**Hand-over after the customer visit**

The customer makes access equipment and sells it from a catalogue to schools, museums and small public buildings without lifts. They want a portable tracked stair climber that carries a passenger seated in their own wheelchair, worked by one attendant. They expect to sell 150 a year, as a middle-priced product: cost matters, but not ahead of safety.

**Load**
- Passenger and chair weigh 200 kg together. Take their centre as 550 mm above the surface they stand on.
- One chair wheel may press with 750 N while boarding.
- All tyres lie between 400 mm (inside) and 600 mm (outside) across the chair.
- The attendant may push or pull the handles with 600 N.

**Stairs and floors**
- Straight stairs up to 35°, with risers up to 190 mm, noses up to 330 mm apart along the slope, and 900 mm clear between walls.
- 6.5 m/min going up, fully loaded.
- The passenger must never lean forward, and the machine must not drop over the top edge.
- On the level it is pushed and turned by hand. Let go on a 1 in 12 ramp, it must stay put.

**Power**
- Half an hour of going up and down per charge. The sites already have 24 V chargers.
- If power fails on a stair it must hold, and the attendant must be able to bring it to a landing.

**Size and surroundings**
- At most 1,550 mm long when parked, to fit the store cupboards.
- 110 kg empty.
- Indoors and at covered entrances, with wet tyres.
- It will be tested to ISO 7176-28.

The maker has a general metalworking shop with sheet, tube, machining, welding and coating, and an electronics bench. Regular suppliers cover castings, mouldings, forgings, gears, rubber, springs, circuit boards and drives.

## Design

Lengths x run back from the deck's front edge and heights from the floor, with the deck down.

**What the stair asks**

1. **Load cases.** Adding up the pieces gives about 126 kg empty, so 326 kg loaded. On 35° that pulls down the slope with 3,198 N × sin 35° = 1,834 N. The other cases are 750 N on the deck's nose and 600 N on the handles.

**Keeping the weight between the noses**

2. **Track length.** The lower run is straight for 934 mm, from the drive axle at x = 86 to a knee at x = 1,020. With noses 330 mm apart, two always lie under it. The lowest is at x = 416 at worst, and the weight must fall behind that.

3. **Raised rear end.** The machine climbs backwards with the attendant uphill. Behind the knee the track rises at 40° to an idler 239 mm up. A level track would end in a wheel with its axle at 82 mm, which pushes against a 190 mm riser instead of riding over it.

4. **Tilting deck.** On a fixed deck a load at x = 600 has its centre 765 mm above the track's underside. Its line falls 765 × tan 35° = 536 mm downhill, to x = 64, off the straight run. Tilted 45° about a pivot at x = 1,062, the centre moves to x = 1,142 and 928 mm up, and its line meets the track at x = 496. The machine's own mass should bring that to about 515. The passenger then leans 10° back.

**One tilt that also changes wheels for tracks**

5. **Floor wheels on the deck.** With the deck down, the tracks hang 5.5 mm clear and the machine rolls on two 125 mm wheels and two castors. Tilting to 20° lifts the rear wheels about 58 mm above the tracks' underside. Wheels on the track frame would need their own lifting drive. Each rear wheel has a 10 N·m spring-applied brake.

6. **Tilt drive.** The payload asks 1,962 N × 0.462 m = 906 N·m, and the deck about 230 more. By hand that is 1 kN at the grips. An 8 kN self-locking screw actuator on a 206 mm lever gives 1,650 N·m, and the lever is 269 mm at full tilt. Its full thrust puts about 4 kN on each pivot pin. The 32 × 3.5 mm cross tube then sees 4,000 × 61 / 2,019 = 121 MPa at the frame, in S355.

**Driving both tracks alike**

7. **One motor, one shaft.** Two motors could steer, but on a stair any difference in speed would slew the machine. Steering is done on the floor wheels. Cogs sliding in their guides add about 0.2 × 2,620 = 524 N, so the wheels need 2,358 N × 0.0627 m = 148 N·m. A 1.6 N·m motor through a 50:1 worm and a 4:1 spur pair gives 1.6 × 200 × 0.5 = 160 N·m, if half the power gets through. With all of it on one track, torsion in the shaft's 25 mm end is 160,000 / 3,068 = 52 MPa, and 104 at the controller's limit of 56 A, twice the rated current. Bending and the keyseat's notch must be added to that before release.

8. **Holding.** A worm that is turning may not lock. A 4 N·m spring-applied brake on the motor faces at most 115 / 200 = 0.6 N·m.

9. **Floating reducer.** The reducer rides on the drive shaft, and two rubber bushes take its torque. A rigidly bolted case would fight the welded frame's errors. The shaft has its own sealed bearings at the frames.

10. **Belts.** Bought steel-corded belts, 50 mm wide, are rated for 3 kN each, so one could carry the whole pull. HDPE channels back the loaded run and keep it in line.

**Over the top edge**

11. **Landing arm.** Past the balance point the machine would fall on to the landing. A 350 mm arm with two wheels swings from the knee axle, takes the rear and lets it down. Right out on 35°, with the top nose at x = 437, the weight lies 64 mm past the nose and the wheels 551 mm. They take 3,198 × 64 / 551 = 371 N at 97 mm from the knee axle, or 36 N·m. The load grows as the machine comes level, through 82 N·m at 30° and 152 at 20° with the tilt control proposed below, to 3,198 × 334 / 933 × 0.35 = 401 N·m. Gentle stairs let the nose come as far as the drive axle, which makes 3,198 × 685 / 1,284 × 0.35 = 597 N·m. A second actuator of the same type gives 290 N·m right out, 520 at 30°, and 740 or more from 95° of swing down to 35°, where the wheels reach a level floor. Stowed it gives only 265, but they bear nothing there. Two distance sensors find the edge.

**Boarding and holding the chair**

12. **Ramps.** Two aluminium trays slide out from under the deck. Hinged ramps of the same 742 mm length would stand up in front of the passenger's feet. The deck is 2 mm sheet on four joists and two sills. Under each wheel lane a 30 × 5 mm bar carries the nose: 750 × 204 / 8 / 125 = 153 MPa with welded ends.

13. **Restraints and column.** Four tie-downs, a belt, side rails and a sliding headrest hold chair and passenger. The uprights are 32 × 2 mm tube. With 300 N on each grip they see 120 MPa just above their 280 mm gussets.

14. **Electrics.** Two 12 V 20 Ah lead batteries give 24 V. Key and stop button each break the contactor's coil, which cuts all motors and lets the brakes close. The control cable runs inside an upright and loops round the tilt pivot, where it bends least.

**Making 150 a year**

- Frames and deck: laser-cut plate and sawn hollow section, welded. No tooling has to be repaid.
- Housing, covers and ramps: laser-cut and folded, so each needs plain bends.
- Uprights and rails: bent tube, one bend each.
- Track wheels, shafts and rollers: turned, then milled where needed.
- Reducer case and lid: milled, since 150 would not repay a casting die.
- Bought: motor, brakes, actuators, belts, worm set, bearings, castors, batteries, straps.

**Assembly and service**

1. Weld and coat the track frame, deck and column.
2. Lay the two gear shafts in mesh, lower them into the case together, screw in the worm and close the lid.
3. Fit drive, landing arm, idlers and guides. Slide the slack tracks on sideways, screw on the wheel flanges and set the tension.
4. Fit controller, arm actuator and batteries.
5. Fit wheels, ramps and tilt actuator to the deck, lower it and pin it.
6. Bolt on column, rails and headrest, then close the hatch.

The batteries lie under the hatch. To change a track, the deck is unpinned, the cover taken off, the track slackened and its wheels' flanges removed. The pivot pins have tapped ends to draw them by.

**Check against the brief**

- **200 kg on 35°:** to be tested, and missed for lighter chairs that stand too far forward. The balance margin is about 100 mm with the chair backed up, but only about 40 with the load in the deck's middle, and about 20 if the tilt then lags by 2°. The tilt control refuses 200 kg further forward, but not every lighter load: with 100 kg at x = 300 the weight's line falls at (100 × 135 + 126 × 545) / 226 = 364, short of the nose at 416. A contact bar on the rear housing must keep a loaded deck down until the chair stands against it. It has to answer to tyres of every size but not to anti-tip wheels, and needs a core that the full 16-way control plug hasn't got. Both have still to be worked out.
- **6.5 m/min:** 3,300 / 200 × 0.394 m = 6.5. To be tested loaded, as the torque margin is only 8%, and the weight of winch and rear hand drive will take some of that.
- **750 N wheel:** to be tested. The nose bar holds, but the runners' slot ends are estimated at 200 MPa and rely on their welds to the nose.
- **Tyres 400 to 600 mm:** met; the ramps take 278 to 662.
- **600 N on the handles:** to be tested. Uprights and foot plates hold (149 MPa), but the thin housing round them has to be proof-loaded.
- **190 mm risers, 330 mm noses:** to be tested. The idler's axle stands 44 mm above such a riser, and two noses always lie under the track.
- **900 mm stair:** met, 775 over the bolt heads.
- **Never leaning forward:** missed while the tracks slope between 20° and 25°, on such stairs or in rocking over the top of steeper ones, and on the boarding ramp. The control keeps the deck at 20° up to a slope of 22.5°, which leaves 2.5° of forward lean, or 4.5° if the tilt lags by 2°. It must instead hold 20° only up to 15°, and then add 1.25° of tilt per degree: 20 + 20 × 1.25 = 45° at 35°. The passenger would lean 10° back there and 20 − 15 = 5° at the least, or 3° with the lag. Full tilt takes 202 / 3.5 = 58 s, and tracks and arm wait for it. On the floor wheels the deck is flat, so a 1 in 12 ramp has to be taken with the passenger facing uphill, or the lean is 4.8° forward. The chair is backed up the boarding ramp, where the passenger leans about 14.5° forward and needs a belt on the chair itself. No ramp avoids that lean: can the buyer accept it?
- **No drop at the top:** to be tested. The arm is weak at both ends of its swing, but little rests on it there: 36 N·m against 290 right out, and nothing stowed. In between it takes at most 597 against 740.
- **One attendant:** missed for heavy manual chairs. The ramp slopes about 14.5° to the floor and asks 1,962 × sin 14.5° = 491 N. Powered chairs have to be tried on it. A winch on the rear housing must draw the heavy manual ones up and let them down again. Where its crank can turn clear of the housing and the chair has still to be worked out.
- **Turning by hand:** met on even floors, as the tracks clear them by only 5.5 mm. Spinning on the spot sweeps a 2 m circle.
- **1 in 12:** met on a dry floor, 2 × 10 / 0.0625 = 320 N against 266; the tyres' grip on a wet one is to be tested. The braked wheel is not a stock item, and its supplier is open. Rolling on to the ramp is missed: before the castors reach it, it has risen (363 − 86) / 12 = 23 mm under the drive axle, where the tracks clear only 5.5. They must hang higher, or the control must let them drive the machine over the whole ramp.
- **Half an hour, 24 V:** voltage met. Running time is to be tested; continuous full-load climbing may last only 20 minutes. If climbs and descents together fall short of the half hour, larger batteries must go in, at more weight.
- **Power failure:** the brake holds, but reaching a landing is missed on a 900 mm stair. The hand crank is worked from the side under the raised deck, where only 900 − 775 = 125 mm are left beside the machine, and each step takes 330 / 394 × 200 = 168 turns. Flexible shafts and a brake cable must bring the hand drives of tracks, tilt and arm, and the brake's release, to the rear end, for a crank or cordless drill. Whether the shafts can bend between the actuators and pass the batteries has still to be checked.
- **1,550 mm long:** met, 1,377.
- **110 kg:** missed by about 16 kg, and the contact bar, winch and rear hand drive add more. No cheap change saves that: can the buyer's sites handle it?
- **Wet tyres:** mostly coated steel and sealed drive-shaft bearings; the tracks stay open to grit. To be tested.
- **ISO 7176-28:** to be tested.
- **Middle price:** not costed.

I have yet to put the new tilt control, the change for 1 in 12 ramps, contact bar, winch and rear hand drive into the model that follows. All five hold up its release, and so do the buyer's answers on the weight and on the lean while boarding.

design.py (build123d, millimetres) builds the pieces and their assembly, and ends with product, the parts list, where each made piece names the folder of its shop programs. Its other words: bodies: what moves as one, the first standing still; joins: how the copies of a body hold; joints: a tree, each at 0 in the pose drawn; stops: copies that meet at the end of a range; loops: pins that close a linkage; couples: gears, screws, belts and cables; followers: pushed along until they touch; rolls: how it runs on the floor; cables: drawn only; order: each copy with the way it comes from, and how far; show: about six seconds of the product at work; along: threaded on before the wire is fixed; carries: the load of its use; yearly: how many are made in a year; spec: the ratings, loads, sizes and flows of such a product; drives: what moves each axis; tools: tool points with their payload. Part 1 of 6:

FILE: design.py
"""Tracked stair climber that carries a whole wheelchair on a tilting deck.

+x points to the handle (the rear), +y to the passenger's right. Pieces that lie in the side view
keep the machine's x and z, and are placed across it.
"""
import math
from functools import cache

from build123d import *


SIDES = (-1, 1)  # left, right
FORE, AFT, LEFT, RIGHT, UP, DOWN = (-1, 0, 0), (1, 0, 0), (0, -1, 0), (0, 1, 0), (0, 0, 1), (0, 0, -1)
BASE = (Align.CENTER, Align.CENTER, Align.MIN)
HANG = (Align.CENTER, Align.CENTER, Align.MAX)
CLEAR = {3: 3.4, 4: 4.5, 5: 5.5, 6: 6.6, 8: 9, 10: 11, 12: 13}  # clearance holes, ISO 273
CLINCH = {4: (5.4, 7.9, 2), 5: (6.4, 8.7, 2), 6: (8.7, 11, 4)}  # clinch nuts: hole, body, height
WELD_NUT = (10.5, 14, 6.5)  # DIN 929 M8: hole, across flats, height
STANDOFF_D, STANDOFF_L = 4.2, 14
LEAD_IN, PRESS, SLIP = 0.5, 0.01, 0.02  # chamfer on what is pushed together; interference across a bearing's tight seat; play across an H7 one
RIVET_NUT_D, RIVET_NUT_HEAD = 7, 8  # M5, with a flush head
EDGE_BREAK = (0.2, 0.5)  # the cut edges of every metal blank are brushed round by so much; they are drawn square


def polar(start, length, angle):
    return start[0] + length * math.cos(math.radians(angle)), start[1] + length * math.sin(math.radians(angle))


def corners(centre, size):
    return [(centre[0] + a * size[0] / 2, centre[1] + b * size[1] / 2) for a in SIDES for b in SIDES]


# ---- Tracks
DRIVE = (86, 82)  # drive axle, x and z
PIVOT = (1062, 195)  # deck pivot, which also carries the rollers that hold the top runs down
INCLINE, INCLINE_L = 40, 254.5  # rise from the knee to the idler
WHEEL_TEETH, COG_PITCH = 18, 21.875  # two cogs to a lug, two lugs to 87.5
WHEEL_R, COG_R, GROOVE_R = 60.5, 5.5, 6
PITCH_R = WHEEL_TEETH * COG_PITCH / (2 * math.pi)
TRACK_W, TRACK_T, TRACK_Y, LUGS = 50, 7, 266, 63
LUG_H, LUG_FOOT, LUG_TIP = 9, 22, 14
ROLLER_R, ROLLER_L, ROLLER_HUB, ROLLER_PLAY = 28, 64.5, 44, 0.35
KNEE = (1020, DRIVE[1] - WHEEL_R + COG_R + ROLLER_R)
IDLER_UP = WHEEL_R - COG_R - ROLLER_R


def slope(along, up):
    """A place on the track's rise, from the knee."""
    return polar(polar(KNEE, along, INCLINE), up, INCLINE + 90)


IDLER = slope(INCLINE_L, IDLER_UP)
WHEEL_Y, WHEEL_W, WHEEL_HUB = 237.5, 54, 46  # inboard face, width, hub
FLANGE_D, FLANGE_T, FLANGE_BORE, FLANGE_PCD, FLANGE_START = 128, 3, 84, 97, 45
WHEEL_RECESS, WHEEL_TAP = 46, 12
HUB_WASHER_T, LOCK_WASHER_T = 4, 2

# ---- Track frame
# A stair's nose sinks between the lugs to the belt's back, 14.5 above the floor; frame, covers and screws stay 10 above that
FRAME_Y, FRAME_T, FRAME_LOW, FRAME_TOP = 223, 3, 26, 108
FRAME_NOSE, FRAME_KNEE = DRIVE[1] - FRAME_LOW, KNEE[1] - FRAME_LOW
FRAME_SLOTS, FRAME_SLOT, FRAME_SLOT_Z = (222, 332, 540, 650, 760), (95, 22), 86  # lightening slots
FRAME_HOLES = (((1060, 125), 50), ((1115, 175), 36))  # lightening holes
BEAM_SLOTS, BEAM_SLOT = (340, 528, 655, 782), (115, 22)  # lightening slots where the track beam doubles the frame
FRAME_OUT = FRAME_Y + FRAME_T
CROSS, CROSS_WALL, CROSS_Z, CROSS_X = 40, 2, 52, (440, 870)
CROSS_LOW, CROSS_TOP = CROSS_Z - CROSS / 2, CROSS_Z + CROSS / 2
TUBE_D, TUBE_WALL, TUBE_Y, TUBE_CLIP_Y, TUBE_GROOVE, TUBE_GROOVE_W = 32, 3.5, 295.5, 291.5, 30.3, 1.6  # DIN 471 groove
KNEE_WALL = 2.5  # the knee axle, a lighter tube of the same outside
BEAM_W, BEAM_H, BEAM_WALL, BEAM_X, RISER_ALONG = 70, 30, 1.5, (155, 985), (35, 180)
GUIDE_T, GUIDE_SINK, GUIDE_LIP_T, GUIDE_LIP_H, GUIDE_PLAY = 8, 12.2, 3.5, 8, 1  # the lips flank the cogs and the belt's edges, and end 4.5 above its back
GUIDE_W, GUIDE_H = TRACK_W + 2 * (GUIDE_PLAY + GUIDE_LIP_T), GUIDE_T + GUIDE_LIP_H
BEAM_UP = -ROLLER_R + GUIDE_T + BEAM_H / 2  # beam's middle, from the knee
BEAM_L, RISER_L = BEAM_X[1] - BEAM_X[0], RISER_ALONG[1] - RISER_ALONG[0]
BEAM_GUIDE_SCREWS, RISER_GUIDE_SCREWS = (-380, -190, 0, 190, 380), (-45, 45)
BEAM_COVER_SCREWS, RISER_COVER_SCREWS = (-360, -120, 120, 360), (0,)
COVER_T, COVER_LIP, COVER_FRONT, COVER_TOP, COVER_DOWN = 1.5, 12, 153, 135, 29
COVER_SEAM, COVER_PLATE_LOW, COVER_RIB = 288, 36, (12, 4)  # a plate doubles the cover's front end, and a rubbing rib runs back from it
BEAM_Y, COVER_Y = FRAME_OUT + BEAM_W / 2, FRAME_OUT + BEAM_W
GUARD_T, GUARD_SCREWS_Y = 2, (-180, -60, 60, 180)
GUARD_WINDOW_AT, GUARD_WINDOW = (690, -97), (290, 126)  # room for the hand that cranks an actuator
TENSION_BAR, TENSION_L, TENSION_BACK, TENSION_SLOT = 25, 16, 45, 8

# ---- Drive shaft and idlers
SHAFT_D, SHAFT_END_D, SHAFT_SHOULDER, SHAFT_Y, SHAFT_TAP = 30, 25, 232, 284, 26
SHAFT_WAIST, SHAFT_WAIST_Y, SHAFT_TAPER = 26, (78, 208), 8  # relieved between the gear's seat and the bearings'
WHEEL_KEY, GEAR_KEY, WORM_WHEEL_KEY, BRAKE_KEY = (8, 7, 40, 4), (8, 7, 50, 4), (6, 6, 25, 3.5), (4, 4, 16, 2.5)  # DIN 6885: b, h, l, t1
WHEEL_KEY_Y, GEAR_KEY_Y = 258, 15
B6206, B6909, B6203, B6004, B6002 = (30, 62, 16), (45, 68, 12), (17, 40, 12), (20, 42, 12), (15, 32, 9)  # ISO 15 bearings
SEAT_D, SEAT_FLANGE, SEAT_FLANGE_T, SEAT_L, SEAT_PCD = 72, 100, 6, 20, 86
AXLE_D, AXLE_END, AXLE_THREAD_Y, COLLAR_T = 25, 12, 307, 6
AXLE_WAIST, AXLE_WAIST_Y = 20, 186
IDLER_BEARINGS_Y = (240, 272)
IDLER_OUT = IDLER_BEARINGS_Y[1] + B6004[2]
SPACER_D, SPACER_FOOT = 26, 34

# ---- Reducer: 50 to 1 worm, then 4 to 1 spur stage
SPUR_M, PINION_Z, GEAR_Z, SPUR_SHIFT, BACKLASH = 2, 13, 52, 0.3, 0.1
WORM_M, WORM_WHEEL_Z, WORM_D, WORM_L, WORM_BACKLASH = 1.5, 50, 25, 40, 0.25
WORM_LEAD, WORM_HELIX = math.pi * WORM_M, math.degrees(math.atan(WORM_M / WORM_D))
WORM_TIP, WORM_ROOT = WORM_D / 2 + WORM_M, WORM_D / 2 - 1.25 * WORM_M
WORM_GAP = WORM_LEAD / 2 - 2.5 * WORM_M * math.tan(math.radians(20))  # width of the groove at its root
MESH = -9  # direction from the drive axle to the pinion shaft
PINION = polar(DRIVE, SPUR_M * (PINION_Z + GEAR_Z) / 2, MESH)
WORM_Z = PINION[1] + (WORM_M * WORM_WHEEL_Z + WORM_D) / 2
CASE_R, CASE_RAKE, GASKET_T = 60, 40, 0.5  # below and ahead of the axle the case keeps inside the track, and is raked to clear the floor at a stair's foot
CASE_X, CASE_Z, CASE_Y, CASE_CORNER = (13, 213), (DRIVE[1] - CASE_R, 150), (-40, 50), 4
JOINT_Y = CASE_Y[1] - GASKET_T
ROOM_FLOOR, ROOM_FRONT, ROOM_TOP, ROOM_CORNER = -18, 36, 138, 12
GEAR_ROOM, WHEEL_ROOM, ROOM_SIDES = 55, 42.5, (21, -128)  # radii round the gear and the worm wheel; the ways that the walls beside the wheel face
LID_T, SEAL_BOSS_D, SEAL_BOSS_H = 17, 78, 5
CASE_SCREWS, CASE_DOWELS = ((22, 74), (121, 30), (201, 31), (190, 142), (112, 144), (24, 141)), ((22, 92), (203, 85))
CASE_TAP, DOWEL_D, DOWEL_L = 16, 6, 16
# The gears run in 0.3 l of polyglycol oil, ISO VG 220, filled through the breather's port up to the level plug
OIL_PORTS, OIL_PORT_D, OIL_RING_T = ((150, 37), (150, 104), (160, 128)), 10, 1  # drain, level, filler: M10 x 1
SEAL, TAIL_SEAL, NOSE_SEAL = (45, 62, 7), (20, 35, 7), (32, 7)  # DIN 3760 lip seals, and an end cap
HUB_BORE, HUB_D, HUB_PLAY = 48, 49, 0.04
GEAR_Y, PINION_Y, HUB_Y = (20, 47), (18, 48), (-39, 71)
GEAR_HOLES, GEAR_HOLE_D, GEAR_HOLE_PCD = 10, 16, 70
PINION_SEAT, PINION_COLLAR, PINION_RELIEF = 20, 21, 34
WORM_WHEEL_W, WORM_WHEEL_HUB, WORM_WHEEL_D = 18, 34, 79.5
WORM_BEARING_X, WORM_BORE, WORM_BORE_L, NOSE_BORE_L, WORM_COLLAR = 190, 36, 52, 36, 25
CRANK_HEX, CRANK_SOCKET = 6, 10  # the hand crank fits the motor's rear shaft and both actuators
TANG_W, TANG_L = 6, 12
ADAPTER_T, ADAPTER_W, ADAPTER_Z, ADAPTER_BORE = 12, 110, (32, 172), 30
ADAPTER_SCREWS = ((-25, 141), (25, 141), (-25, 100), (25, 100))
ADAPTER_X = CASE_X[1] + GASKET_T
MOTOR_X = ADAPTER_X + ADAPTER_T
MOUNT, MOUNT_Y, MOUNT_Z, MOUNT_WALL = (10, 24, 30, 38), 35, 46, 1.5  # rubber-metal bush: bore, outside, length, length of its sleeve
MOUNT_X = MOTOR_X + MOUNT[3] / 2
MOTOR_D, MOTOR_L, MOTOR_FLANGE_T, MOTOR_SPIGOT, MOTOR_BOLTS, MOTOR_SHAFT = 100, 170, 10, 50, 82, 14
BRAKE_D, BRAKE_L, BRAKE_PCD, BRAKE_BORE, BRAKE_HUB, BRAKE_HUB_L, BRAKE_DISC = 87, 36.3, 72, 11, 24, 18, 6
RELEASE_AT, RELEASE_L, RELEASE_SWING = 20, 104, 10  # the brake's hand release, which springs back
MOTOR_TAIL = MOTOR_L + 38  # the rear shaft ends just behind the brake

# ---- Tilt actuator
ACTUATOR_IN, ACTUATOR_STROKE, ACTUATOR_EYE, ACTUATOR_PIN, ACTUATOR_ROD = 380, 210, 28, 12, 25
ACTUATOR_CASE, ACTUATOR_MOTOR, ACTUATOR_WIND = (18, 78), 46, 66  # gear case and hand-wind sockets from the foot, motor from the rod
ACTUATOR_SPARE = 5  # stroke left with the deck down, so that the crawler is drawn up to its stops whatever the forks' tolerances
ACTUATOR_L = ACTUATOR_IN + ACTUATOR_SPARE
ACTUATOR_FOOT, ACTUATOR_RISE = (828, 54), 18
ACTUATOR_HEAD = polar(ACTUATOR_FOOT, ACTUATOR_L, 180 - ACTUATOR_RISE)
FORK_T, FORK_Y, FORK_R = 5, 14.5, 15
TILT = 45
CARRY = 20  # the deck's tilt on level ground, where the weight's line then stays 140 or more ahead of the knee
PARK = 1  # lets the braked tracks down on the floor, for boarding

# ---- Landing arm. It swings about the knee axle, and carries the rear while the machine rocks over the top nose
ARM_L, ARM_STOWED, ARM_SWING, ARM_LANDED = 350, 33, 142, 36  # right out, it meets the landing on 35 degrees with the top nose at x = 437; at ARM_LANDED, a level floor
ARM_Y, ARM_T, ARM_ROOT, ARM_TIP = 25, 5, 28, 14
ARM_ELBOW, ARM_SPINE = 290, 38  # it keeps inside the track's rise as far as its elbow, and then dips under the tilted rear housing
ARM_HOLES = ((60, 26), (100, 24), (140, 22), (180, 20), (220, 18))  # lightening holes
ARM_END = polar(KNEE, ARM_L, ARM_STOWED)
ARM_TUBE_D, ARM_TUBE_WALL, ARM_BUSH = 40, 2.5, (32.15, 36, 16, 40, 2)  # flanged plastic bush for a 32 shaft
ARM_TUBE_Y = FRAME_Y - ARM_BUSH[4] - 0.5
ARM_WHEEL_D, ARM_WHEEL_W = 63, 25
LEVER_L, LEVER_STOWED, LEVER_Y, ARM_PUSH = 107, 158, -193, -4
LEVER_PIN = polar(KNEE, LEVER_L, LEVER_STOWED)
ARM_FOOT = polar(LEVER_PIN, -ACTUATOR_L, ARM_PUSH)
ARM_FORK_HOLE = ((484, 82), 26)  # lightening hole
ROD_D, ROD_GROOVE, ROD_GROOVE_W, ROD_CLIP_T = 12, 9, 1.15, 1.1  # the arm's axle and the ramps' rods, with DIN 6799 grooves

# ---- Batteries and controller
BATTERY, BATTERY_X, BATTERY_Y, BATTERY_APART, BATTERY_GAP = (77, 181, 167), 938, 20, 7, 0.5
BATTERY_MID = (BATTERY[1] + BATTERY_APART) / 2
TRAY_T, TRAY_H, TRAY_LOW, TRAY_NOTCH, TRAY_WINDOW = 1.5, 40, 30, (48, 28), (44, 130)
TERMINAL, TERMINAL_D, TERMINAL_H, TERMINAL_TAP = (-24, 70), 12, 6, 9  # M5 posts along the front edge, so that no lead crosses the clamp
TAB_T, TAB_W, TAB_L, BOOT_T, FUSE = 1, 7, 15, 1.5, (14, 20, 46)
HOLD_X, HOLD_W, HOLD_T, HOLD_HOOK, HOLD_ROD_L = 950, 25, 3, 22, 190
HOLD_PAD_L, HOLD_PAD_T, HOLD_PAD_SET = 165, 6, 4  # foam under the clamp, free and squeezed
TRAY_TOP = TRAY_LOW + TRAY_T
HOLD_Z = TRAY_TOP + BATTERY[2] + HOLD_PAD_SET
BOX_X, BOX_Y, BOX_W, BOX_H, BOX_T, BOX_FOOT = (480, 834), 130, 130, 74, 1.5, 20
BOX_SCREWS = [(x, BOX_Y + s * (BOX_W / 2 + 11)) for x in (510, 804) for s in SIDES]
BOX_GROMMET_Z, BOX_GROMMET_Y, GROMMET_D = 82, 30, 20
BOARD, BOARD_AT, BOARD_HOLES, BOARD_T = (204, 110), (602, BOX_Y), corners((0, 0), (194, 100)), 1.6
BOARD_REST_D, BOARD_REST_AT = 10, (18, 47)  # a nylon post backs the board beside its plugs
PLUGS = {"J1": (88, -12), "J2": (88, -36), "J3": (-88, -12), "J4": (-88, -36), "J5": (-94, 14), "J6": (95, 31), "J7": (-94, 39.5), "J8": (95, 10), "J9": (68, 46), "J11": (34, 47),
         "J12": (-94, 27), "J13": (-94, 1.5)}  # on the controller board
SPREADER, SPREADER_AT, GAP_PAD_T = (110, 50, 10), (-25, -24), 2.5  # under the bridge, from the board's middle
CONTACTOR_AT, CONTACTOR_HOLES, BREAKER_AT, BREAKER_HOLES = (744, BOX_Y), 62, (796, BOX_Y), 70
LIMIT_AT, LIMIT_HOLES, LIMIT_TRAVEL = (440, 91), ((-11.1, -5.15), (11.1, 5.15)), 1.5  # V3 microswitch
LIMIT_SETTING = 6  # it is set up or down in slots, with the deck down
CLIP_AT, CLIP_WALL, CLIP_DROP, CLIP_T, CONTROL_CABLE_D = (990, 92), 1.5, 13, 2, 8  # holds the control cable ahead of its loop round the pivot
SENSOR_CLIP_AT, CHEEK_CLIP_AT, LEAD_D = (1008, 120), (1012, 172), 4  # hold the leads of the rear height sensor and the wheel brakes
SENSOR, SENSOR_HOLES = (32, 22, 12), ((-12.7, 6), (12.7, 6))
SENSORS_AT = ((402, 80), (1062, 154))  # they look down: the front one finds the top nose going down, the rear one the landing going up

# ---- Deck
DECK_Z, DECK_L, DECK_Y, DECK_T, DECK_EDGE = 220, 1040, 385, 2, 45
UNDER = DECK_Z - DECK_T
NOSE_X, NOSE_ANGLE, NOSE_Y, LIP_X, LIP_Y, LIP_Z = 103, 16, 341, -9, 127, 167
NOSE_Z = DECK_Z - NOSE_X * math.tan(math.radians(NOSE_ANGLE))
NOSE_BAR_X, NOSE_BAR, NOSE_LOAD_X = 45, (30, 5), 36  # carries a wheel over the nose, just clear of the ramp's kerbs
KERB_NOTCH = (24, 9)
PLATE_T = 3
PLATE_Y = DECK_Y - DECK_T - PLATE_T  # inner face of the side plates
SILL, SILL_H, SILL_WALL, SILL_FRONT = 40, 30, 1.5, 6
SILL_Y = PLATE_Y - SILL  # inner face of the sills
JOIST_W, JOIST_H, JOIST_WALL, JOIST_X = 50, 25, 1.5, (135, 335, 470, 800)
JOIST_LOW = UNDER - JOIST_H
BEARER, BEARER_L = 20, JOIST_X[3] - JOIST_X[2] - JOIST_W  # under the wheels' lanes, in the widest bay
CORNER_L, CORNER_LOW, NOSE_BUFFER = 30, 132, (13, 25, 14)  # buffer: across, long, in from the side
HATCH_X, HATCH_Y, HATCH_T, HATCH_PLAY, HATCH_LIP, HATCH_LIP_Y = 805, 240, 3, 1.5, 18, 210
HATCH_TOP = UNDER + HATCH_T
HATCH_PLUGS, HATCH_PLUG_D = (918, 52), 30
LEDGE, LEDGE_L = 25, 200
TREAD_L, TREAD_Y, TREAD_T = 793, (171, 322), 1
FLOOR_WHEEL_D, FLOOR_WHEEL_W, FLOOR_AXLE = 125, 32, 12
FLOOR_WHEEL = (900, FLOOR_WHEEL_D / 2)
WHEEL_BRAKE_D, WHEEL_BRAKE_SCREWS, WHEEL_BRAKE_TAP, WHEEL_BRAKE_LEAD = 90, ((-26, 15), (26, 15)), 12, 38  # inside the wheel, on its inboard side
WHEEL_LEVER, WHEEL_LEVER_TAB, WHEEL_LEVER_RISE, WHEEL_LEVER_SWING = (100, 10, 2), 25, 50, 20  # the brake's hand release, between the cheeks behind the wheel
CHEEK_X, CHEEK_Z, CHEEK_TIP, HEEL = (784, 1036), (146, 152), 27, (1110, 168)
CHEEK_WINDOW = ((828, 152, 10), (FLOOR_WHEEL[0], 84, 14), (992, 152, 10), (960, 186, 10), (860, 186, 10))  # lightens the inner cheek
SLEEVE_D, SLEEVE_Y, SLEEVE_SCREW_Y, PIN_D, PIN_Y, PIVOT_PLUG_D = 34, 301, 318, 20, (274, 370), 25
SHIM = (28, 20, 2)  # DIN 988, picked to suit the gap that welding leaves
PIN_TAP = 16  # M8, to draw the pin out by
BUSH = (20, 26, 20, 32, 3)  # ISO 2795 flanged bush
CASTOR_AT, CASTOR_H, CASTOR_D, CASTOR_TRAIL, BUFFER_X = (335, 134), 102, 75, 28, CROSS_X[0]
BRACKET_T, BRACKET_END, BRACKET_WEB, BRACKET_Y = 4, 35, 112, (160, 220)  # its fingers reach out to the deck switch
BRACKET_FINGER, BRACKET_NOTCH_Z, BRACKET_NOTCH_R = 22, 120, 6
CASTOR_GUSSET_X, CASTOR_GUSSET_Y = JOIST_X[1] + JOIST_W / 2, (76, 154)
CASTOR_GUSSET_LAP, CASTOR_GUSSET_WAIST, CASTOR_GUSSET_TOE = 15, 168, 5

# ---- Ramps
RUNNER_Y, RUNNER_FRONT, RUNNER_LOW, RUNNER_SLOT, RAMP_PLAY = 130, -14, 158, 12.4, 3
RAMP_X, RAMP_LOW, RAMP_H, RAMP_T = (-30, 712), 165, 26, 3
RAMP_Y = (RUNNER_Y + PLATE_T + RAMP_PLAY, SILL_Y - PLATE_T - RAMP_PLAY)
RAMP_W, RAMP_MID = RAMP_Y[1] - RAMP_Y[0], sum(RAMP_Y) / 2
RAMP_ROD, RAMP_TRAVEL, RAMP_DROP = (700, 180), 690, 15.55
RAMP_ROD_L = RAMP_W + 2 * (RAMP_PLAY + PLATE_T + 10)  # stands 10 out behind each runner
TAIL_ANGLE, TAIL_INSET, TAIL_SLIT = 7, 17, 3  # the tray's floor rises over the rod to the deck's nose
BAR_D, BAR_WALL, BAR_X = 12, 1.5, 20
BAR_Z = RAMP_LOW - BAR_D / 2 - 0.1
TIE_D, TIE_AT = 8, (-23, 172)
LATCH_AT, LATCH_PIN, LATCH_HOLE, LATCH_TRAVEL, LATCH_BAR, LATCH_BOSS_L = (38, 160), 6, 10, 8, 20, 38
LATCH_Z = RAMP_LOW - 0.5 - LATCH_BAR

# ---- Rear housing
HOUSE_TOP, HOUSE_BACK, HOUSE_SKIRT, HOUSE_T, HOUSE_SLOT = 476, 1165, 428, 1.5, (228, 10)
HOUSE_SCREWS_Y, HOUSE_SCREWS_Z = (-185, 0, 185), (370, 442)
TOP_SCREWS, CRANK_CLIP_AT = (1146, 78), (-232, 277)
WALL_SCREWS_Y = (CRANK_CLIP_AT[0], *HOUSE_SCREWS_Y)
FLOOR_T, FLOOR_Z, FLOOR_STEP, FLOOR_HIGH, PLUG_AT, PLUG_D = 1.5, 400, (1084, 1112), 424, (1064, 150), 24
FLOOR_GROMMET_Y = 345  # the wheel brakes' leads come in here
CRANK_D, CRANK_SHANK, CRANK_THROW, CRANK_HANDLE, CRANK_STAND, CRANK_CLIP_T, CRANK_CLIP_L = 8, 30, 40, 60, 14, 1.5, 23

# ---- Column
POST_X, POST_Y, POST_D, POST_WALL, POST_BEND, GRIP_Z, GRIP_END = 1090, 335, 32, 2, 60, 1293, 150
FOOT, FOOT_T, FOOT_BOLTS, FOOT_HOLE, BACKING_L, BACKING_T = 84, 5, (56, 60), 22, 78, 8
FOOT_TOP = HOUSE_TOP + FOOT_T
GUSSET_W, GUSSET_H, LUG_T = 24, 280, 4
GRIP_D, GRIP_L, GLUE_GAP, GRIP_SQUEEZE = 36, 125, 0.04, 0.4
RIBS = 0.04  # the thin ribs of bought plugs and bushes, as one band that is this tight
PANEL_X, PANEL_Z, PANEL_FLANGE, PANEL_T, PANEL_Y = 1081, (961, 1089), 33, 1.5, 320
CABLE_Z, CABLE_HOLE = (1025, 1050), 13  # control cable and grip lead
CONSOLE_Y, CONSOLE_T, CONSOLE_X, CONSOLE_NOSE = 308, 1.5, (1092, 1120), (1182, 1044)
CONSOLE_SCREW_X, CONSOLE_SCREWS_Y, BELT_ANCHOR_Y = 1103, (-270, -90, 90, 270), 45
STOP_Y, KEY_Y, TRAVEL_Y = -165, -95, 95
TILT_Y, CHARGE_Y, LANDING_Y = -245, 170, 245  # the tilt selector lies at the far end from the travel selector
CONTROLS = (STOP_Y, KEY_Y, TRAVEL_Y, TILT_Y, LANDING_Y)
CONTROL_HOLE, CHARGE_HOLE = 22.3, 16.2  # IEC 60947 and GX16 panel holes
GAUGE, GAUGE_HOLES, GAUGE_LEDS = (120, 50), corners((0, 0), (110, 40)), (-15, -5, 5, 15)
GAUGE_PLUGS = {"J1": (0, -17), "J2": (-42, 0), "J3": (-42, -17), "J4": (42, 0), "J5": (-26, -17), "J6": (27, -17), "J7": (-42, 17), "J8": (42, 17), "J9": (44, -17)}  # under the handle board

# ---- Headrest
MAST, MAST_WALL, MAST_Z, STEM, STEM_WALL, STEM_L, HEAD_TRAVEL = 30, 2, (962, 1287), 25, 1.5, 300, 200
MAST_X = PANEL_X - MAST / 2
WING_W, WING_T = (7, 25), 2  # a tapered wing on each side of the post, at the panel's lower and upper edge
SLIDE_X, SLIDE_W, SLIDE_LOW, SLIDE_T, SLIDE_BOLTS_Z, SLIDE_ROLLER, CAP_T = (1017, 1071), 50, 1088, 2, (1106, 1262), 19, 3
SLIDE_SLOT, SLIDE_SLOT_Z = (96, 6), 1168
SLIDE_BOLT_X = PANEL_X - MAST - SLIDE_ROLLER / 2 - 0.5
KNOB_Z, KNOB_BOSS_D, KNOB_BOSS_L, KNOB_STUD = 1215, 18, 8, 20
PAD, PAD_Z, PAD_EDGE, PAD_PLATE = (200, 105, 80), 1102, 10, (186, 92, 2)

# ---- Side rails, braces and restraints
RAIL_D, RAIL_WALL, RAIL_BEND, RAIL_FOOT = 25, 1.5, 50, (22, 241)
RAIL_LEG, RAIL_LEG_ANGLE, RAIL_RUN, RAIL_RUN_ANGLE, RAIL_ENDS = 443, 59, 824, 14, (12, 30)
RAIL_Y = POST_Y + POST_D / 2 + LUG_T + RAIL_D / 2
RAIL_KNEE = polar(RAIL_FOOT, RAIL_LEG, RAIL_LEG_ANGLE)
RAIL_HEAD = polar(RAIL_KNEE, RAIL_RUN, RAIL_RUN_ANGLE)
PADDING_D, PADDING_FROM, PADDING_L = 29, 108, 528
CLEVIS_L, CLEVIS_H, RAIL_HOLE = 36, 36, 8.5
FERRULE_D, FERRULE_FROM, FERRULE_L = (32, 27), 25, 50  # the leg flares toward its clevis
RAIL_BUSH_D = 12  # takes the bolts' squeeze across the tube
EYE_D, FRONT_EYE, REAR_EYE = 14, polar(RAIL_KNEE, 36, (RAIL_LEG_ANGLE + RAIL_RUN_ANGLE) / 2 - 90), (1120, RAIL_HEAD[1])
BRACE_D, BRACE_WALL, BRACE_FOOT, BRACE_L, BRACE_ANGLE, BRACE_FLAT, BRACE_END = 16, 1.5, (345, 237), 700, 15, 36, 12
BRACE_VENT, BRACE_VENT_AT = 4, -290  # drains the tube in the coating line
BRACE_HEAD = polar(BRACE_FOOT, BRACE_L, BRACE_ANGLE)
BRACE_LUG_Y = RAIL_Y - BRACE_WALL - LUG_T / 2
STRAP_W, STRAP_T, HOOK_WIRE, HOOK_L, ANCHOR_L, ANCHOR_T = 25, 2, 5, 80, 30, 3
FRONT_ANCHOR, REAR_ANCHOR, FRONT_BUCKLE, REAR_BUCKLE = (293, BRACE_FOOT[1]), (1132, 150), 104, 68
RAIL_LUG_Y, STRAP_LUG_Y, EAR_H = POST_Y + (POST_D + LUG_T) / 2, POST_Y - (POST_D + LUG_T) / 2, 30
BELT_W = 50


def outline(*corners):
    """A face through corners (x, y), or (x, y, radius) where they are rounded."""
    points, marks = [Vector(c[0], c[1]) for c in corners], []
    for k, corner in enumerate(corners):
        here = points[k]
        if len(corner) < 3:
            marks.append((here,))
            continue
        back, on = (points[k - 1] - here).normalized(), (points[(k + 1) % len(points)] - here).normalized()
        half, radius = math.acos(back.dot(on)) / 2, corner[2]
        reach = radius / math.tan(half)
        marks.append((here + back * reach, here + (back + on).normalized() * (radius / math.sin(half) - radius), here + on * reach))
    edges = []
    for mark, following in zip(marks, marks[1:] + marks[:1]):
        if len(mark) == 3:
            edges.append(Edge.make_three_point_arc(*mark))
        if (following[0] - mark[-1]).length > 1e-6:
            edges.append(Edge.make_line(mark[-1], following[0]))
    return Face(Wire(edges))


def folded(line, thick, radius=None):
    """The section of a sheet that lies to the left of a line, bent to an inside radius at each corner."""
    radius, points = radius or thick, [Vector(*p) for p in line]
    ways = [(b - a).normalized() for a, b in zip(points, points[1:])]
    near, far = [], []
    for k, point in enumerate(points):
        before, after = ways[max(k - 1, 0)], ways[min(k, len(ways) - 1)]
        other = point + Vector(-before.Y - after.Y, before.X + after.X) * (thick / (1 + before.dot(after)))
        turn = before.cross(after).Z
        radii = [()] * 2 if abs(turn) < 1e-9 else [(radius + thick,), (radius,)][:: 1 if turn > 0 else -1]
        near.append((point.X, point.Y, *radii[0]))
        far.append((other.X, other.Y, *radii[1]))
    return outline(*near, *far[::-1])


def turned(profile):
    """A round body about z, from its half section (r, z)."""
    with BuildPart() as body:
        with BuildSketch(Plane.XZ):
            add(outline(*profile))
        revolve(axis=Axis.Z)
    return body.part


def ring(bore, outside, low, high, edge=LEAD_IN):
    """The half section of a ring or pin whose outer edges are broken."""
    r = outside / 2
    return [(bore / 2, low), (r - edge, low), (r, low + edge), (r, high - edge), (r - edge, high), (bore / 2, high)]


def box_tube(wide, high, wall, length):
    """Hollow section along x, about its middle."""
    with BuildPart() as tube:
        with BuildSketch(Plane.YZ):
            RectangleRounded(wide, high, 2 * wall)
            RectangleRounded(wide - 2 * wall, high - 2 * wall, wall, mode=Mode.SUBTRACT)
        extrude(amount=length / 2, both=True)
    return tube.part


def at(point, way=UP, x=None):
    """A place whose z runs along way."""
    return Location(Plane(point, x_dir=x or (UP if abs(Vector(way).X) > 0.99 else AFT), z_dir=way))


def across(spot, y):
    return spot[0], y, spot[1]


def heading(angle):
    return math.cos(math.radians(angle)), 0, math.sin(math.radians(angle))


def bored(d, places, depth):
    """Drills that enter at places and go in against their z."""
    return [place * Solid.make_cylinder(d / 2, depth, Plane.XY.offset(-depth)) for place in places]


def lead_in(d, place):
    """The chamfer at the mouth of a bore."""
    return place * Solid.make_cone(d / 2, d / 2 + LEAD_IN, LEAD_IN, Plane.XY.offset(-LEAD_IN))


def tapped(d, places, depth):
    """Blind tapped holes: the thread, and the core hole with its point beyond it."""
    core = (d - {5: 0.8, 6: 1, 8: 1.25, 12: 1.75}[d]) / 2
    hole = turned([(0, 0), (d / 2, 0), (d / 2, -depth), (core, -depth), (core, -depth - d / 2), (0, -depth - d / 2 - core * math.tan(math.radians(20)))])
    return [place * hole for place in places]


def keyseat(key, place):
    """A shaft's keyseat, whose z leaves the shaft at place and whose x runs along it."""
    wide, _, long, deep = key
    with BuildPart() as seat:
        with BuildSketch(Plane.XY.offset(-deep)):
            SlotOverall(long, wide)
        extrude(amount=2 * deep)
    return place * seat.part


def keyway_top(bore, key):
    return bore / 2 + key[1] - key[3] + 0.3


def teeth(module, count, shift, backlash):
    """An involute gear's outline, 20 degrees, with a tooth on +x."""
    pitch, angle = module * count / 2, math.radians(20)
    base, tip, root = pitch * math.cos(angle), pitch + module * (1 + shift), pitch - module * (1.25 - shift)
    involute = lambda a: math.tan(a) - a
    half = lambda r: (module * (math.pi / 2 + 2 * shift * math.tan(angle)) - backlash) / (2 * pitch) + involute(angle) - involute(math.acos(min(base / r, 1)))
    spot = lambda r, a: Vector(r * math.cos(a), r * math.sin(a))
    start, edges = max(base, root), []
    radii = [start + (tip - start) * (k / 4) ** 1.5 for k in range(5)]
    for k in range(count):
        middle, step = 2 * math.pi * k / count, 2 * math.pi / count
        for side in SIDES:
            edges.append(Edge.make_spline([spot(r, middle + side * half(r)) for r in radii]))
            if start > root:
                edges.append(Edge.make_line(spot(root, middle + side * half(start)), spot(start, middle + side * half(start))))
        edges.append(Edge.make_three_point_arc(*(spot(tip, middle + s * half(tip)) for s in (-1, 0, 1))))
        edges.append(Edge.make_three_point_arc(spot(root, middle + half(start)), spot(root, middle + step / 2), spot(root, middle + step - half(start))))
    return Face(Wire(edges))


# ---------------------------------------------------------------- Track frame
def make_side_frame():
    nose, knee, ear = DRIVE[0] - FRAME_NOSE, KNEE[0] + FRAME_KNEE * math.tan(math.radians(INCLINE / 2)), INCLINE_L + 25
    half_slot = B6004[0] / 2 + 0.15
    with BuildPart() as frame:
        with BuildSketch(Plane.XZ):
            add(outline((nose, FRAME_LOW, 55), (knee, FRAME_LOW, FRAME_KNEE), (*slope(RISER_ALONG[1] + 12, -FRAME_KNEE), 10), (*slope(INCLINE_L - 20, IDLER_UP - 30), 20),
                        (*slope(ear, IDLER_UP - 30), 8), (*slope(ear, IDLER_UP + 30), 8), (*slope(190, IDLER_UP + 30), 20), (PIVOT[0] - 10, PIVOT[1] + 26, 26),
                        (957, FRAME_TOP, 30), (190, FRAME_TOP, 30), (140, DRIVE[1] + FRAME_NOSE, 30), (nose, DRIVE[1] + FRAME_NOSE, 55)))
            with Locations(DRIVE):
                Circle(SEAT_D / 2 + 0.15, mode=Mode.SUBTRACT)
                with PolarLocations(SEAT_PCD / 2, 4, 45):
                    Circle(CLEAR[5] / 2, mode=Mode.SUBTRACT)
            with Locations(KNEE, PIVOT):
                Circle(TUBE_D / 2 + 0.15, mode=Mode.SUBTRACT)
            with Locations(slope(ear - TENSION_SLOT, IDLER_UP)):  # the idler axle slides in this slot
                SlotCenterToCenter(2 * (ear - INCLINE_L), 2 * half_slot, rotation=INCLINE, mode=Mode.SUBTRACT)
            with Locations(LIMIT_AT), Locations(*LIMIT_HOLES):
                SlotCenterToCenter(LIMIT_SETTING, CLEAR[3], rotation=90, mode=Mode.SUBTRACT)
            with Locations(*SENSORS_AT), Locations(*SENSOR_HOLES):
                Circle(CLEAR[3] / 2, mode=Mode.SUBTRACT)
            with Locations(CLIP_AT, SENSOR_CLIP_AT):
                Circle(CLEAR[5] / 2, mode=Mode.SUBTRACT)
            for spot, d in FRAME_HOLES:
                with Locations(spot):
                    Circle(d / 2, mode=Mode.SUBTRACT)
            with Locations(*[(x, FRAME_SLOT_Z) for x in FRAME_SLOTS]):
                SlotOverall(*FRAME_SLOT, mode=Mode.SUBTRACT)
            with Locations(*[(x, KNEE[1] + BEAM_UP) for x in BEAM_SLOTS]):
                SlotOverall(*BEAM_SLOT, mode=Mode.SUBTRACT)
        extrude(amount=FRAME_T / 2, both=True)
    return frame.part


def make_drive_cross_member():
    """The reducer rides on the drive shaft; two rubber bushes in this tube take its torque, and give way to the frame's errors."""
    with BuildPart() as member:
        add(box_tube(MOUNT[2], CROSS, MOUNT_WALL, 2 * FRAME_Y))
        add(bored(MOUNT[1], [at((s * MOUNT_Y, MOUNT[2] / 2, 0), RIGHT) for s in SIDES], MOUNT[2]), mode=Mode.SUBTRACT)
    return member.part


CROSS_NUTS = [at((y, 0, -CROSS / 2), DOWN) for y in GUARD_SCREWS_Y]


def make_cross_member():
    with BuildPart() as member:
        add(box_tube(CROSS, CROSS, CROSS_WALL, 2 * FRAME_Y))
        with Locations(*CROSS_NUTS):
            CounterSinkHole(RIVET_NUT_D / 2, RIVET_NUT_HEAD / 2, 2 * CROSS_WALL, 90)
    return member.part


def roller_seat():
    """The outside of a tube's end, with the groove for its roller's circlip."""
    r, groove = TUBE_D / 2, TUBE_GROOVE / 2
    return [(r, TUBE_CLIP_Y), (groove, TUBE_CLIP_Y), (groove, TUBE_CLIP_Y + TUBE_GROOVE_W), (r, TUBE_CLIP_Y + TUBE_GROOVE_W), (r, TUBE_Y - LEAD_IN), (r - LEAD_IN, TUBE_Y)]


def cross_tube_profile():
    bore, seat, deep = TUBE_D / 2 - TUBE_WALL, BUSH[1] / 2, TUBE_Y - 26
    half = [*roller_seat(), (seat + LEAD_IN, TUBE_Y), (seat, TUBE_Y - LEAD_IN), (seat, deep), (bore, deep)]
    return half + [(x, -z) for x, z in half[::-1]]


def make_cross_tube():
    return turned(cross_tube_profile())


def knee_axle_profile():
    half = [*roller_seat(), (TUBE_D / 2 - KNEE_WALL, TUBE_Y)]
    return half + [(x, -z) for x, z in half[::-1]]


def make_knee_axle():
    """Slides through both side frames and the landing arm; the rollers' circlips keep it in."""
    return turned(knee_axle_profile())


def beam_nuts(guide_screws, cover_screws=()):
    offset = TRACK_Y - BEAM_Y
    return [at((x, offset, -BEAM_H / 2), DOWN) for x in guide_screws] + [at((x, BEAM_W / 2, 0), RIGHT) for x in cover_screws]


def beam(length, guide_screws, cover_screws):
    """A track beam with holes for the rivet nuts of its guide strip and cover; turned end for end, it serves the other side."""
    with BuildPart() as tube:
        add(box_tube(BEAM_W, BEAM_H, BEAM_WALL, length))
        with Locations(*beam_nuts(guide_screws, cover_screws)):
            CounterSinkHole(RIVET_NUT_D / 2, RIVET_NUT_HEAD / 2, 2 * BEAM_WALL, 90)
    return tube.part


def make_track_beam():
    return beam(BEAM_L, BEAM_GUIDE_SCREWS, BEAM_COVER_SCREWS)


def make_riser_beam():
    return beam(RISER_L, RISER_GUIDE_SCREWS, RISER_COVER_SCREWS)


def guide_section():
    """A channel (y, z) about the middle of its web, with the lips downward."""
    half, face = GUIDE_W / 2, -GUIDE_T / 2
    side = [(half, -face), (half, face - GUIDE_LIP_H), (half - GUIDE_LIP_T, face - GUIDE_LIP_H), (half - GUIDE_LIP_T, face)]
    return side + [(-y, z) for y, z in side[::-1]]


def guide_strip(length, screws):
    """The cogs slide in this channel of high-molecular polyethylene; its ends lead them in, and its lips keep the loaded run in line."""
    with BuildPart() as strip:
        with BuildSketch(Plane.YZ):
            add(outline(*guide_section()))
        extrude(amount=length / 2, both=True)
        with BuildSketch(Plane.XZ):
            with Locations((0, -GUIDE_LIP_H / 2)):
                Trapezoid(length, GUIDE_H, 45, rotation=180)
        extrude(amount=GUIDE_W, both=True, mode=Mode.INTERSECT)
        with Locations(*[at((x, 0, -GUIDE_T / 2), DOWN) for x in screws]):
            CounterSinkHole(CLEAR[5] / 2, GUIDE_SINK / 2, counter_sink_angle=90)  # ISO 10642, sunk 0.5
    return strip.part


def make_track_guide():
    return guide_strip(BEAM_L, BEAM_GUIDE_SCREWS)


def make_riser_guide():
    return guide_strip(RISER_L, RISER_GUIDE_SCREWS)


def cover_holes():
    return [(sum(BEAM_X) / 2 + x, KNEE[1] + BEAM_UP) for x in BEAM_COVER_SCREWS] + [slope(sum(RISER_ALONG) / 2 + x, BEAM_UP) for x in RISER_COVER_SCREWS]


def make_right_track_cover():
    edge, end = -COVER_DOWN + 2 * COVER_T, RISER_ALONG[1] + 5
    low = KNEE[1] + edge
    with BuildPart() as cover:
        with BuildSketch(Plane.XZ):
            add(outline((COVER_FRONT, low), (KNEE[0] - edge * math.tan(math.radians(INCLINE / 2)), low), slope(end, edge), (*slope(end, 45), 10),
                        (1063, COVER_TOP + 12, 20), (1000, COVER_TOP, 50), (COVER_FRONT, COVER_TOP, 10)))
            with Locations(*cover_holes()):
                Circle(CLEAR[5] / 2, mode=Mode.SUBTRACT)
        extrude(amount=-COVER_T)
        for start, angle, length in (((COVER_FRONT, low), 0, KNEE[0] + 7 - COVER_FRONT), (slope(-7, edge), INCLINE, end + 7)):  # stiffening lips
            with BuildSketch(Plane(across(start, 0), x_dir=RIGHT, z_dir=heading(angle))):
                add(folded([(0, 5), (0, -2 * COVER_T), (COVER_LIP, -2 * COVER_T)], COVER_T))
            extrude(amount=length)
    return cover.part


def make_left_track_cover():
    return mirror(make_right_track_cover(), Plane.XZ)


def make_cover_plate():
    with BuildPart() as plate:
        with BuildSketch(Plane.XZ):
            add(outline((COVER_FRONT + 3, COVER_PLATE_LOW, 4), (COVER_SEAM, COVER_PLATE_LOW, 4), (COVER_SEAM, COVER_TOP - 3, 4), (COVER_FRONT + 3, COVER_TOP - 3, 8)))
            with Locations(cover_holes()[0]):
                Circle(CLEAR[5] / 2, mode=Mode.SUBTRACT)
        extrude(amount=COVER_T / 2, both=True)
    return plate.part


COVER_RIB_X = (COVER_SEAM + 2, BEAM_X[1])


def make_cover_rib():
    high, thick = COVER_RIB
    with BuildPart() as rib:
        with Locations((COVER_RIB_X[0], 0, 0)):
            Box(COVER_RIB_X[1] - COVER_RIB_X[0], thick, high, align=(Align.MIN, Align.CENTER, Align.CENTER))
        add(bored(CLEAR[5], [at((x, thick / 2, 0), RIGHT) for x, _ in cover_holes()[1:-1]], thick), mode=Mode.SUBTRACT)
    return rib.part


def make_tension_block():
    with BuildPart() as block:
        Box(TENSION_BAR, TENSION_BAR, TENSION_L, align=BASE)
        Hole(5)  # M10
    return block.part


def make_frame_fork():
    (x, z), face = ACTUATOR_FOOT, CROSS_X[1] - CROSS / 2
    with BuildPart() as fork:
        with BuildSketch(Plane.XZ):
            add(outline((x - FORK_R, z + FORK_R, FORK_R - 2), (x - FORK_R, z - FORK_R, FORK_R - 2), (face, CROSS_LOW + 2 * CROSS_WALL), (face, CROSS_TOP - 2 * CROSS_WALL)))
            with Locations(ACTUATOR_FOOT):
                Circle(ACTUATOR_PIN / 2 + 0.15, mode=Mode.SUBTRACT)
        extrude(amount=FORK_T / 2, both=True)
    return fork.part


def make_battery_tray():
    half = BATTERY[0] / 2 + BATTERY_GAP + 2 * TRAY_T
    with BuildPart() as tray:
        with BuildSketch(Plane.XZ):
            add(folded([(-half, TRAY_H), (-half, 0), (half, 0), (half, TRAY_H)], TRAY_T))
        extrude(amount=FRAME_Y, both=True)
        with Locations((HOLD_X - BATTERY_X, BATTERY_Y, TRAY_T)):
            Hole(CLINCH[6][0] / 2)
        with BuildSketch():
            with Locations(*pair((0, BATTERY_Y), 2 * BATTERY_MID)):
                RectangleRounded(*TRAY_WINDOW, 12)
        extrude(amount=TRAY_T, mode=Mode.SUBTRACT)
        with Locations((half, LEVER_Y, TRAY_H)):  # the landing arm's levers lie in this notch
            Box(4 * TRAY_T, *TRAY_NOTCH, align=HANG, mode=Mode.SUBTRACT)
    return tray.part


def make_battery_clamp():
    """Hooks over the ends of both batteries; a rod between them draws it down."""
    inside = BATTERY_MID + BATTERY[1] / 2 + BATTERY_GAP
    with BuildPart() as clamp:
        with BuildSketch(Plane.YZ):
            add(folded([(-inside, -HOLD_HOOK), (-inside, 0), (inside, 0), (inside, -HOLD_HOOK)], HOLD_T))
        extrude(amount=HOLD_W / 2, both=True)
        Hole(CLEAR[6] / 2)
    return clamp.part


def flat_bar(length, wide, thick):
    with BuildPart() as bar:
        Box(length, wide, thick)
    return bar.part


def make_battery_pad():
    return flat_bar(HOLD_PAD_L, HOLD_W, HOLD_PAD_T)


def make_heat_spreader():
    return flat_bar(*SPREADER)


def pair(centre, apart):
    return [(centre[0], centre[1] + s * apart / 2) for s in SIDES]


GUARD_SCREWS = [(x, y) for x in CROSS_X for y in GUARD_SCREWS_Y]
BOARD_POSTS = [(BOARD_AT[0] + x, BOARD_AT[1] + y) for x, y in BOARD_HOLES]
SWITCHGEAR_SCREWS = pair(CONTACTOR_AT, CONTACTOR_HOLES) + pair(BREAKER_AT, BREAKER_HOLES)


def make_belly_guard():
    with BuildPart() as guard:
        with BuildSketch():
            with Locations((sum(CROSS_X) / 2, 0)):
                RectangleRounded(CROSS_X[1] - CROSS_X[0] + CROSS - 8, 2 * FRAME_Y - 12, 10)
            with Locations(*GUARD_SCREWS):
                Circle(CLEAR[5] / 2, mode=Mode.SUBTRACT)
            with Locations(*BOX_SCREWS, *SWITCHGEAR_SCREWS):
                Circle(CLINCH[4][0] / 2, mode=Mode.SUBTRACT)
            with Locations(*BOARD_POSTS):
                Circle(STANDOFF_D / 2, mode=Mode.SUBTRACT)
            with Locations(GUARD_WINDOW_AT):
                RectangleRounded(*GUARD_WINDOW, 25, mode=Mode.SUBTRACT)
        extrude(amount=GUARD_T)
    return guard.part


SIDE_GROMMET = (BOARD_AT[0] + PLUGS["J11"][0], BOX_GROMMET_Z)

def make_controller_lid():
    half, flap = BOX_W / 2 - BOX_T, BOX_W / 2 - 3 * BOX_T
    top, (front, back) = BOX_H - BOX_T, BOX_X
    with BuildPart() as lid:
        with BuildSketch(Plane.YZ.offset(front + 2 * BOX_T)):
            add(folded([(-half - BOX_FOOT, 0), (-half, 0), (-half, top), (half, top), (half, 0), (half + BOX_FOOT, 0)], BOX_T))
        extrude(amount=back - front - 4 * BOX_T)
        with BuildSketch(Plane.XZ):
            add(folded([(back, 1), (back, BOX_H), (front, BOX_H), (front, 1)], BOX_T))
        extrude(amount=flap, both=True)
        add(bored(CLEAR[4], [at((x, y - BOX_Y, BOX_T)) for x, y in BOX_SCREWS], BOX_T), mode=Mode.SUBTRACT)
        add(bored(GROMMET_D, [at((back, s * BOX_GROMMET_Y, BOX_GROMMET_Z - CROSS_LOW), AFT) for s in SIDES], back - front), mode=Mode.SUBTRACT)
        add(bored(GROMMET_D, [at((SIDE_GROMMET[0], -BOX_W / 2, BOX_GROMMET_Z - CROSS_LOW), LEFT)], BOX_T), mode=Mode.SUBTRACT)
        with BuildSketch(Plane.XY.offset(top)):
            with Locations((BOARD_AT[0], 0)), GridLocations(14, 0, 9, 1):
                SlotOverall(70, 5, rotation=90)  # vents
        extrude(amount=BOX_T, mode=Mode.SUBTRACT)
    return lid.part


def circuit_board(size, holes):
    with BuildPart() as board:
        with BuildSketch():
            Rectangle(*size)
            with Locations(*holes):
                Circle(1.6, mode=Mode.SUBTRACT)
        extrude(amount=BOARD_T)
    return board.part


def make_controller_board():
    return circuit_board(BOARD, BOARD_HOLES)


def make_handle_board():
    return circuit_board(GAUGE, GAUGE_HOLES)


# ---------------------------------------------------------------- Landing arm
def arm_tube_profile():
    r, seat, deep = ARM_TUBE_D / 2, ARM_BUSH[1] / 2, ARM_TUBE_Y - ARM_BUSH[2]
    half = [(r, ARM_TUBE_Y), (seat + LEAD_IN, ARM_TUBE_Y), (seat, ARM_TUBE_Y - LEAD_IN), (seat, deep), (r - ARM_TUBE_WALL, deep)]
    return half + [(x, -z) for x, z in half[::-1]]


def make_arm_tube():
    return turned(arm_tube_profile())


def tapered_lever(length, tip, holes=(), eye=None):
    """Sits on the arm's tube at the origin and runs along +x, to an eye for a 12 mm pin or to an elbow that leads on to that eye."""
    lean, end = math.tan(math.pi / 4 + math.asin((ARM_ROOT - tip) / length) / 2), Vector(length, 0)
    with BuildPart() as lever:
        with BuildSketch(Plane.XZ):
            add(outline((-ARM_ROOT, ARM_ROOT * lean, ARM_ROOT), (-ARM_ROOT, -ARM_ROOT * lean, ARM_ROOT), (length + tip, -tip / lean, tip), (length + tip, tip / lean, tip)))
            if eye:
                reach = Vector(*eye) - end
                with Locations(end + reach / 2):
                    SlotCenterToCenter(reach.length, 2 * tip, rotation=math.degrees(math.atan2(reach.Y, reach.X)))
            Circle(ARM_TUBE_D / 2 + 0.15, mode=Mode.SUBTRACT)
            with Locations(eye or end):
                Circle(ROD_D / 2 + 0.15, mode=Mode.SUBTRACT)
            for x, d in holes:
                with Locations((x, 0)):
                    Circle(d / 2, mode=Mode.SUBTRACT)
        extrude(amount=ARM_T / 2, both=True)
    return lever.part


def make_arm_plate():
    return tapered_lever(ARM_ELBOW, ARM_TIP, ARM_HOLES, polar((0, 0), ARM_L, ARM_STOWED - ARM_SPINE))


def make_arm_lever():
    return tapered_lever(LEVER_L, FORK_R)


def make_arm_fork():
    front, back = CROSS_X[0] - CROSS / 2 + 2 * CROSS_WALL, CROSS_X[0] + CROSS / 2
    low = CROSS_LOW + 2 * CROSS_WALL
    with BuildPart() as fork:
        with BuildSketch(Plane.XZ):
            add(outline((back, low), (back + 12, low, 10), *[(*polar(ARM_FOOT, FORK_R + 4, angle), FORK_R - 2) for angle in (-10, 70)], (front, CROSS_TOP + 10, 5), (front, CROSS_TOP), (back, CROSS_TOP)))
            for spot, d in ((ARM_FOOT, ACTUATOR_PIN + 0.3), ARM_FORK_HOLE):
                with Locations(spot):
                    Circle(d / 2, mode=Mode.SUBTRACT)
        extrude(amount=FORK_T / 2, both=True)
    return fork.part


def rod_profile(length, between):
    """A rod with two clip grooves, whose inner flanks lie so far apart."""
    r, groove, end, inner = ROD_D / 2, ROD_GROOVE / 2, length / 2, between / 2
    half = [(r, inner), (groove, inner), (groove, inner + ROD_GROOVE_W), (r, inner + ROD_GROOVE_W), (r, end - LEAD_IN), (r - LEAD_IN, end), (0, end)]
    return half + [(x, -z) for x, z in half[::-1]]


ARM_CLIP_Y = ARM_Y + ARM_T + ARM_WHEEL_W + 0.6
ARM_AXLE_L = 2 * round(ARM_CLIP_Y + 5)


def make_arm_axle():
    return turned(rod_profile(ARM_AXLE_L, 2 * ARM_CLIP_Y))


def make_arm_wheel():
    r, bore = ARM_WHEEL_D / 2, ROD_D / 2 + 0.1
    side = [(bore, 0), (12, 0), (13, 8), (r - 7, 8), (r - 6, 1), (r, 1, 3)]
    return turned(side + [(x, ARM_WHEEL_W - z, *rest) for x, z, *rest in side[::-1]])


# ---------------------------------------------------------------- Tracks and their wheels
def track_path(offset):
    """The track's run at a distance outside its inner face: round the drive wheel, the knee, the idler, and under the pivot roller."""
    wheels = [(Vector(*DRIVE), WHEEL_R + offset), (Vector(*KNEE), ROLLER_R + COG_R + offset), (Vector(*IDLER), WHEEL_R + offset), (Vector(*PIVOT), offset - ROLLER_R - LUG_H - TRACK_T)]
    runs = []
    for (a, ra), (b, rb) in zip(wheels, wheels[1:] + wheels[:1]):
        angle = math.atan2((b - a).Y, (b - a).X) - math.asin((rb - ra) / (b - a).length)
        out = Vector(math.sin(angle), -math.cos(angle))
        runs.append((a + out * ra, b + out * rb))
    edges = []
    for (start, end), (following, _) in zip(runs, runs[1:] + runs[:1]):
        edges += [Edge.make_line(start, end), Edge.make_tangent_arc(end, end - start, following)]
    return edges


@cache
def cog_places():
    """Where each cog stands on the inner face, and the way the track runs there; they start in step with the drive wheel's grooves."""
    cord, places = PITCH_R - WHEEL_R, []
    edges = track_path(cord)
    pitch, run = sum(e.length for e in edges) / (2 * LUGS), PITCH_R * math.radians((MESH + 90) % (360 / WHEEL_TEETH))
    for edge in edges:
        while run < edge.length:
            way = edge % (run / edge.length)
            places.append((edge @ (run / edge.length) + Vector(-way.Y, way.X) * cord, math.degrees(math.atan2(way.Y, way.X))))
            run += pitch
        run -= edge.length
    return places


def idler_turn():
    """The direction of the idler's groove that holds the cog furthest up and to the rear."""
    top = max((p for p, _ in cog_places()), key=lambda p: p.X + p.Y) - Vector(*IDLER)
    return math.degrees(math.atan2(top.Y, top.X))
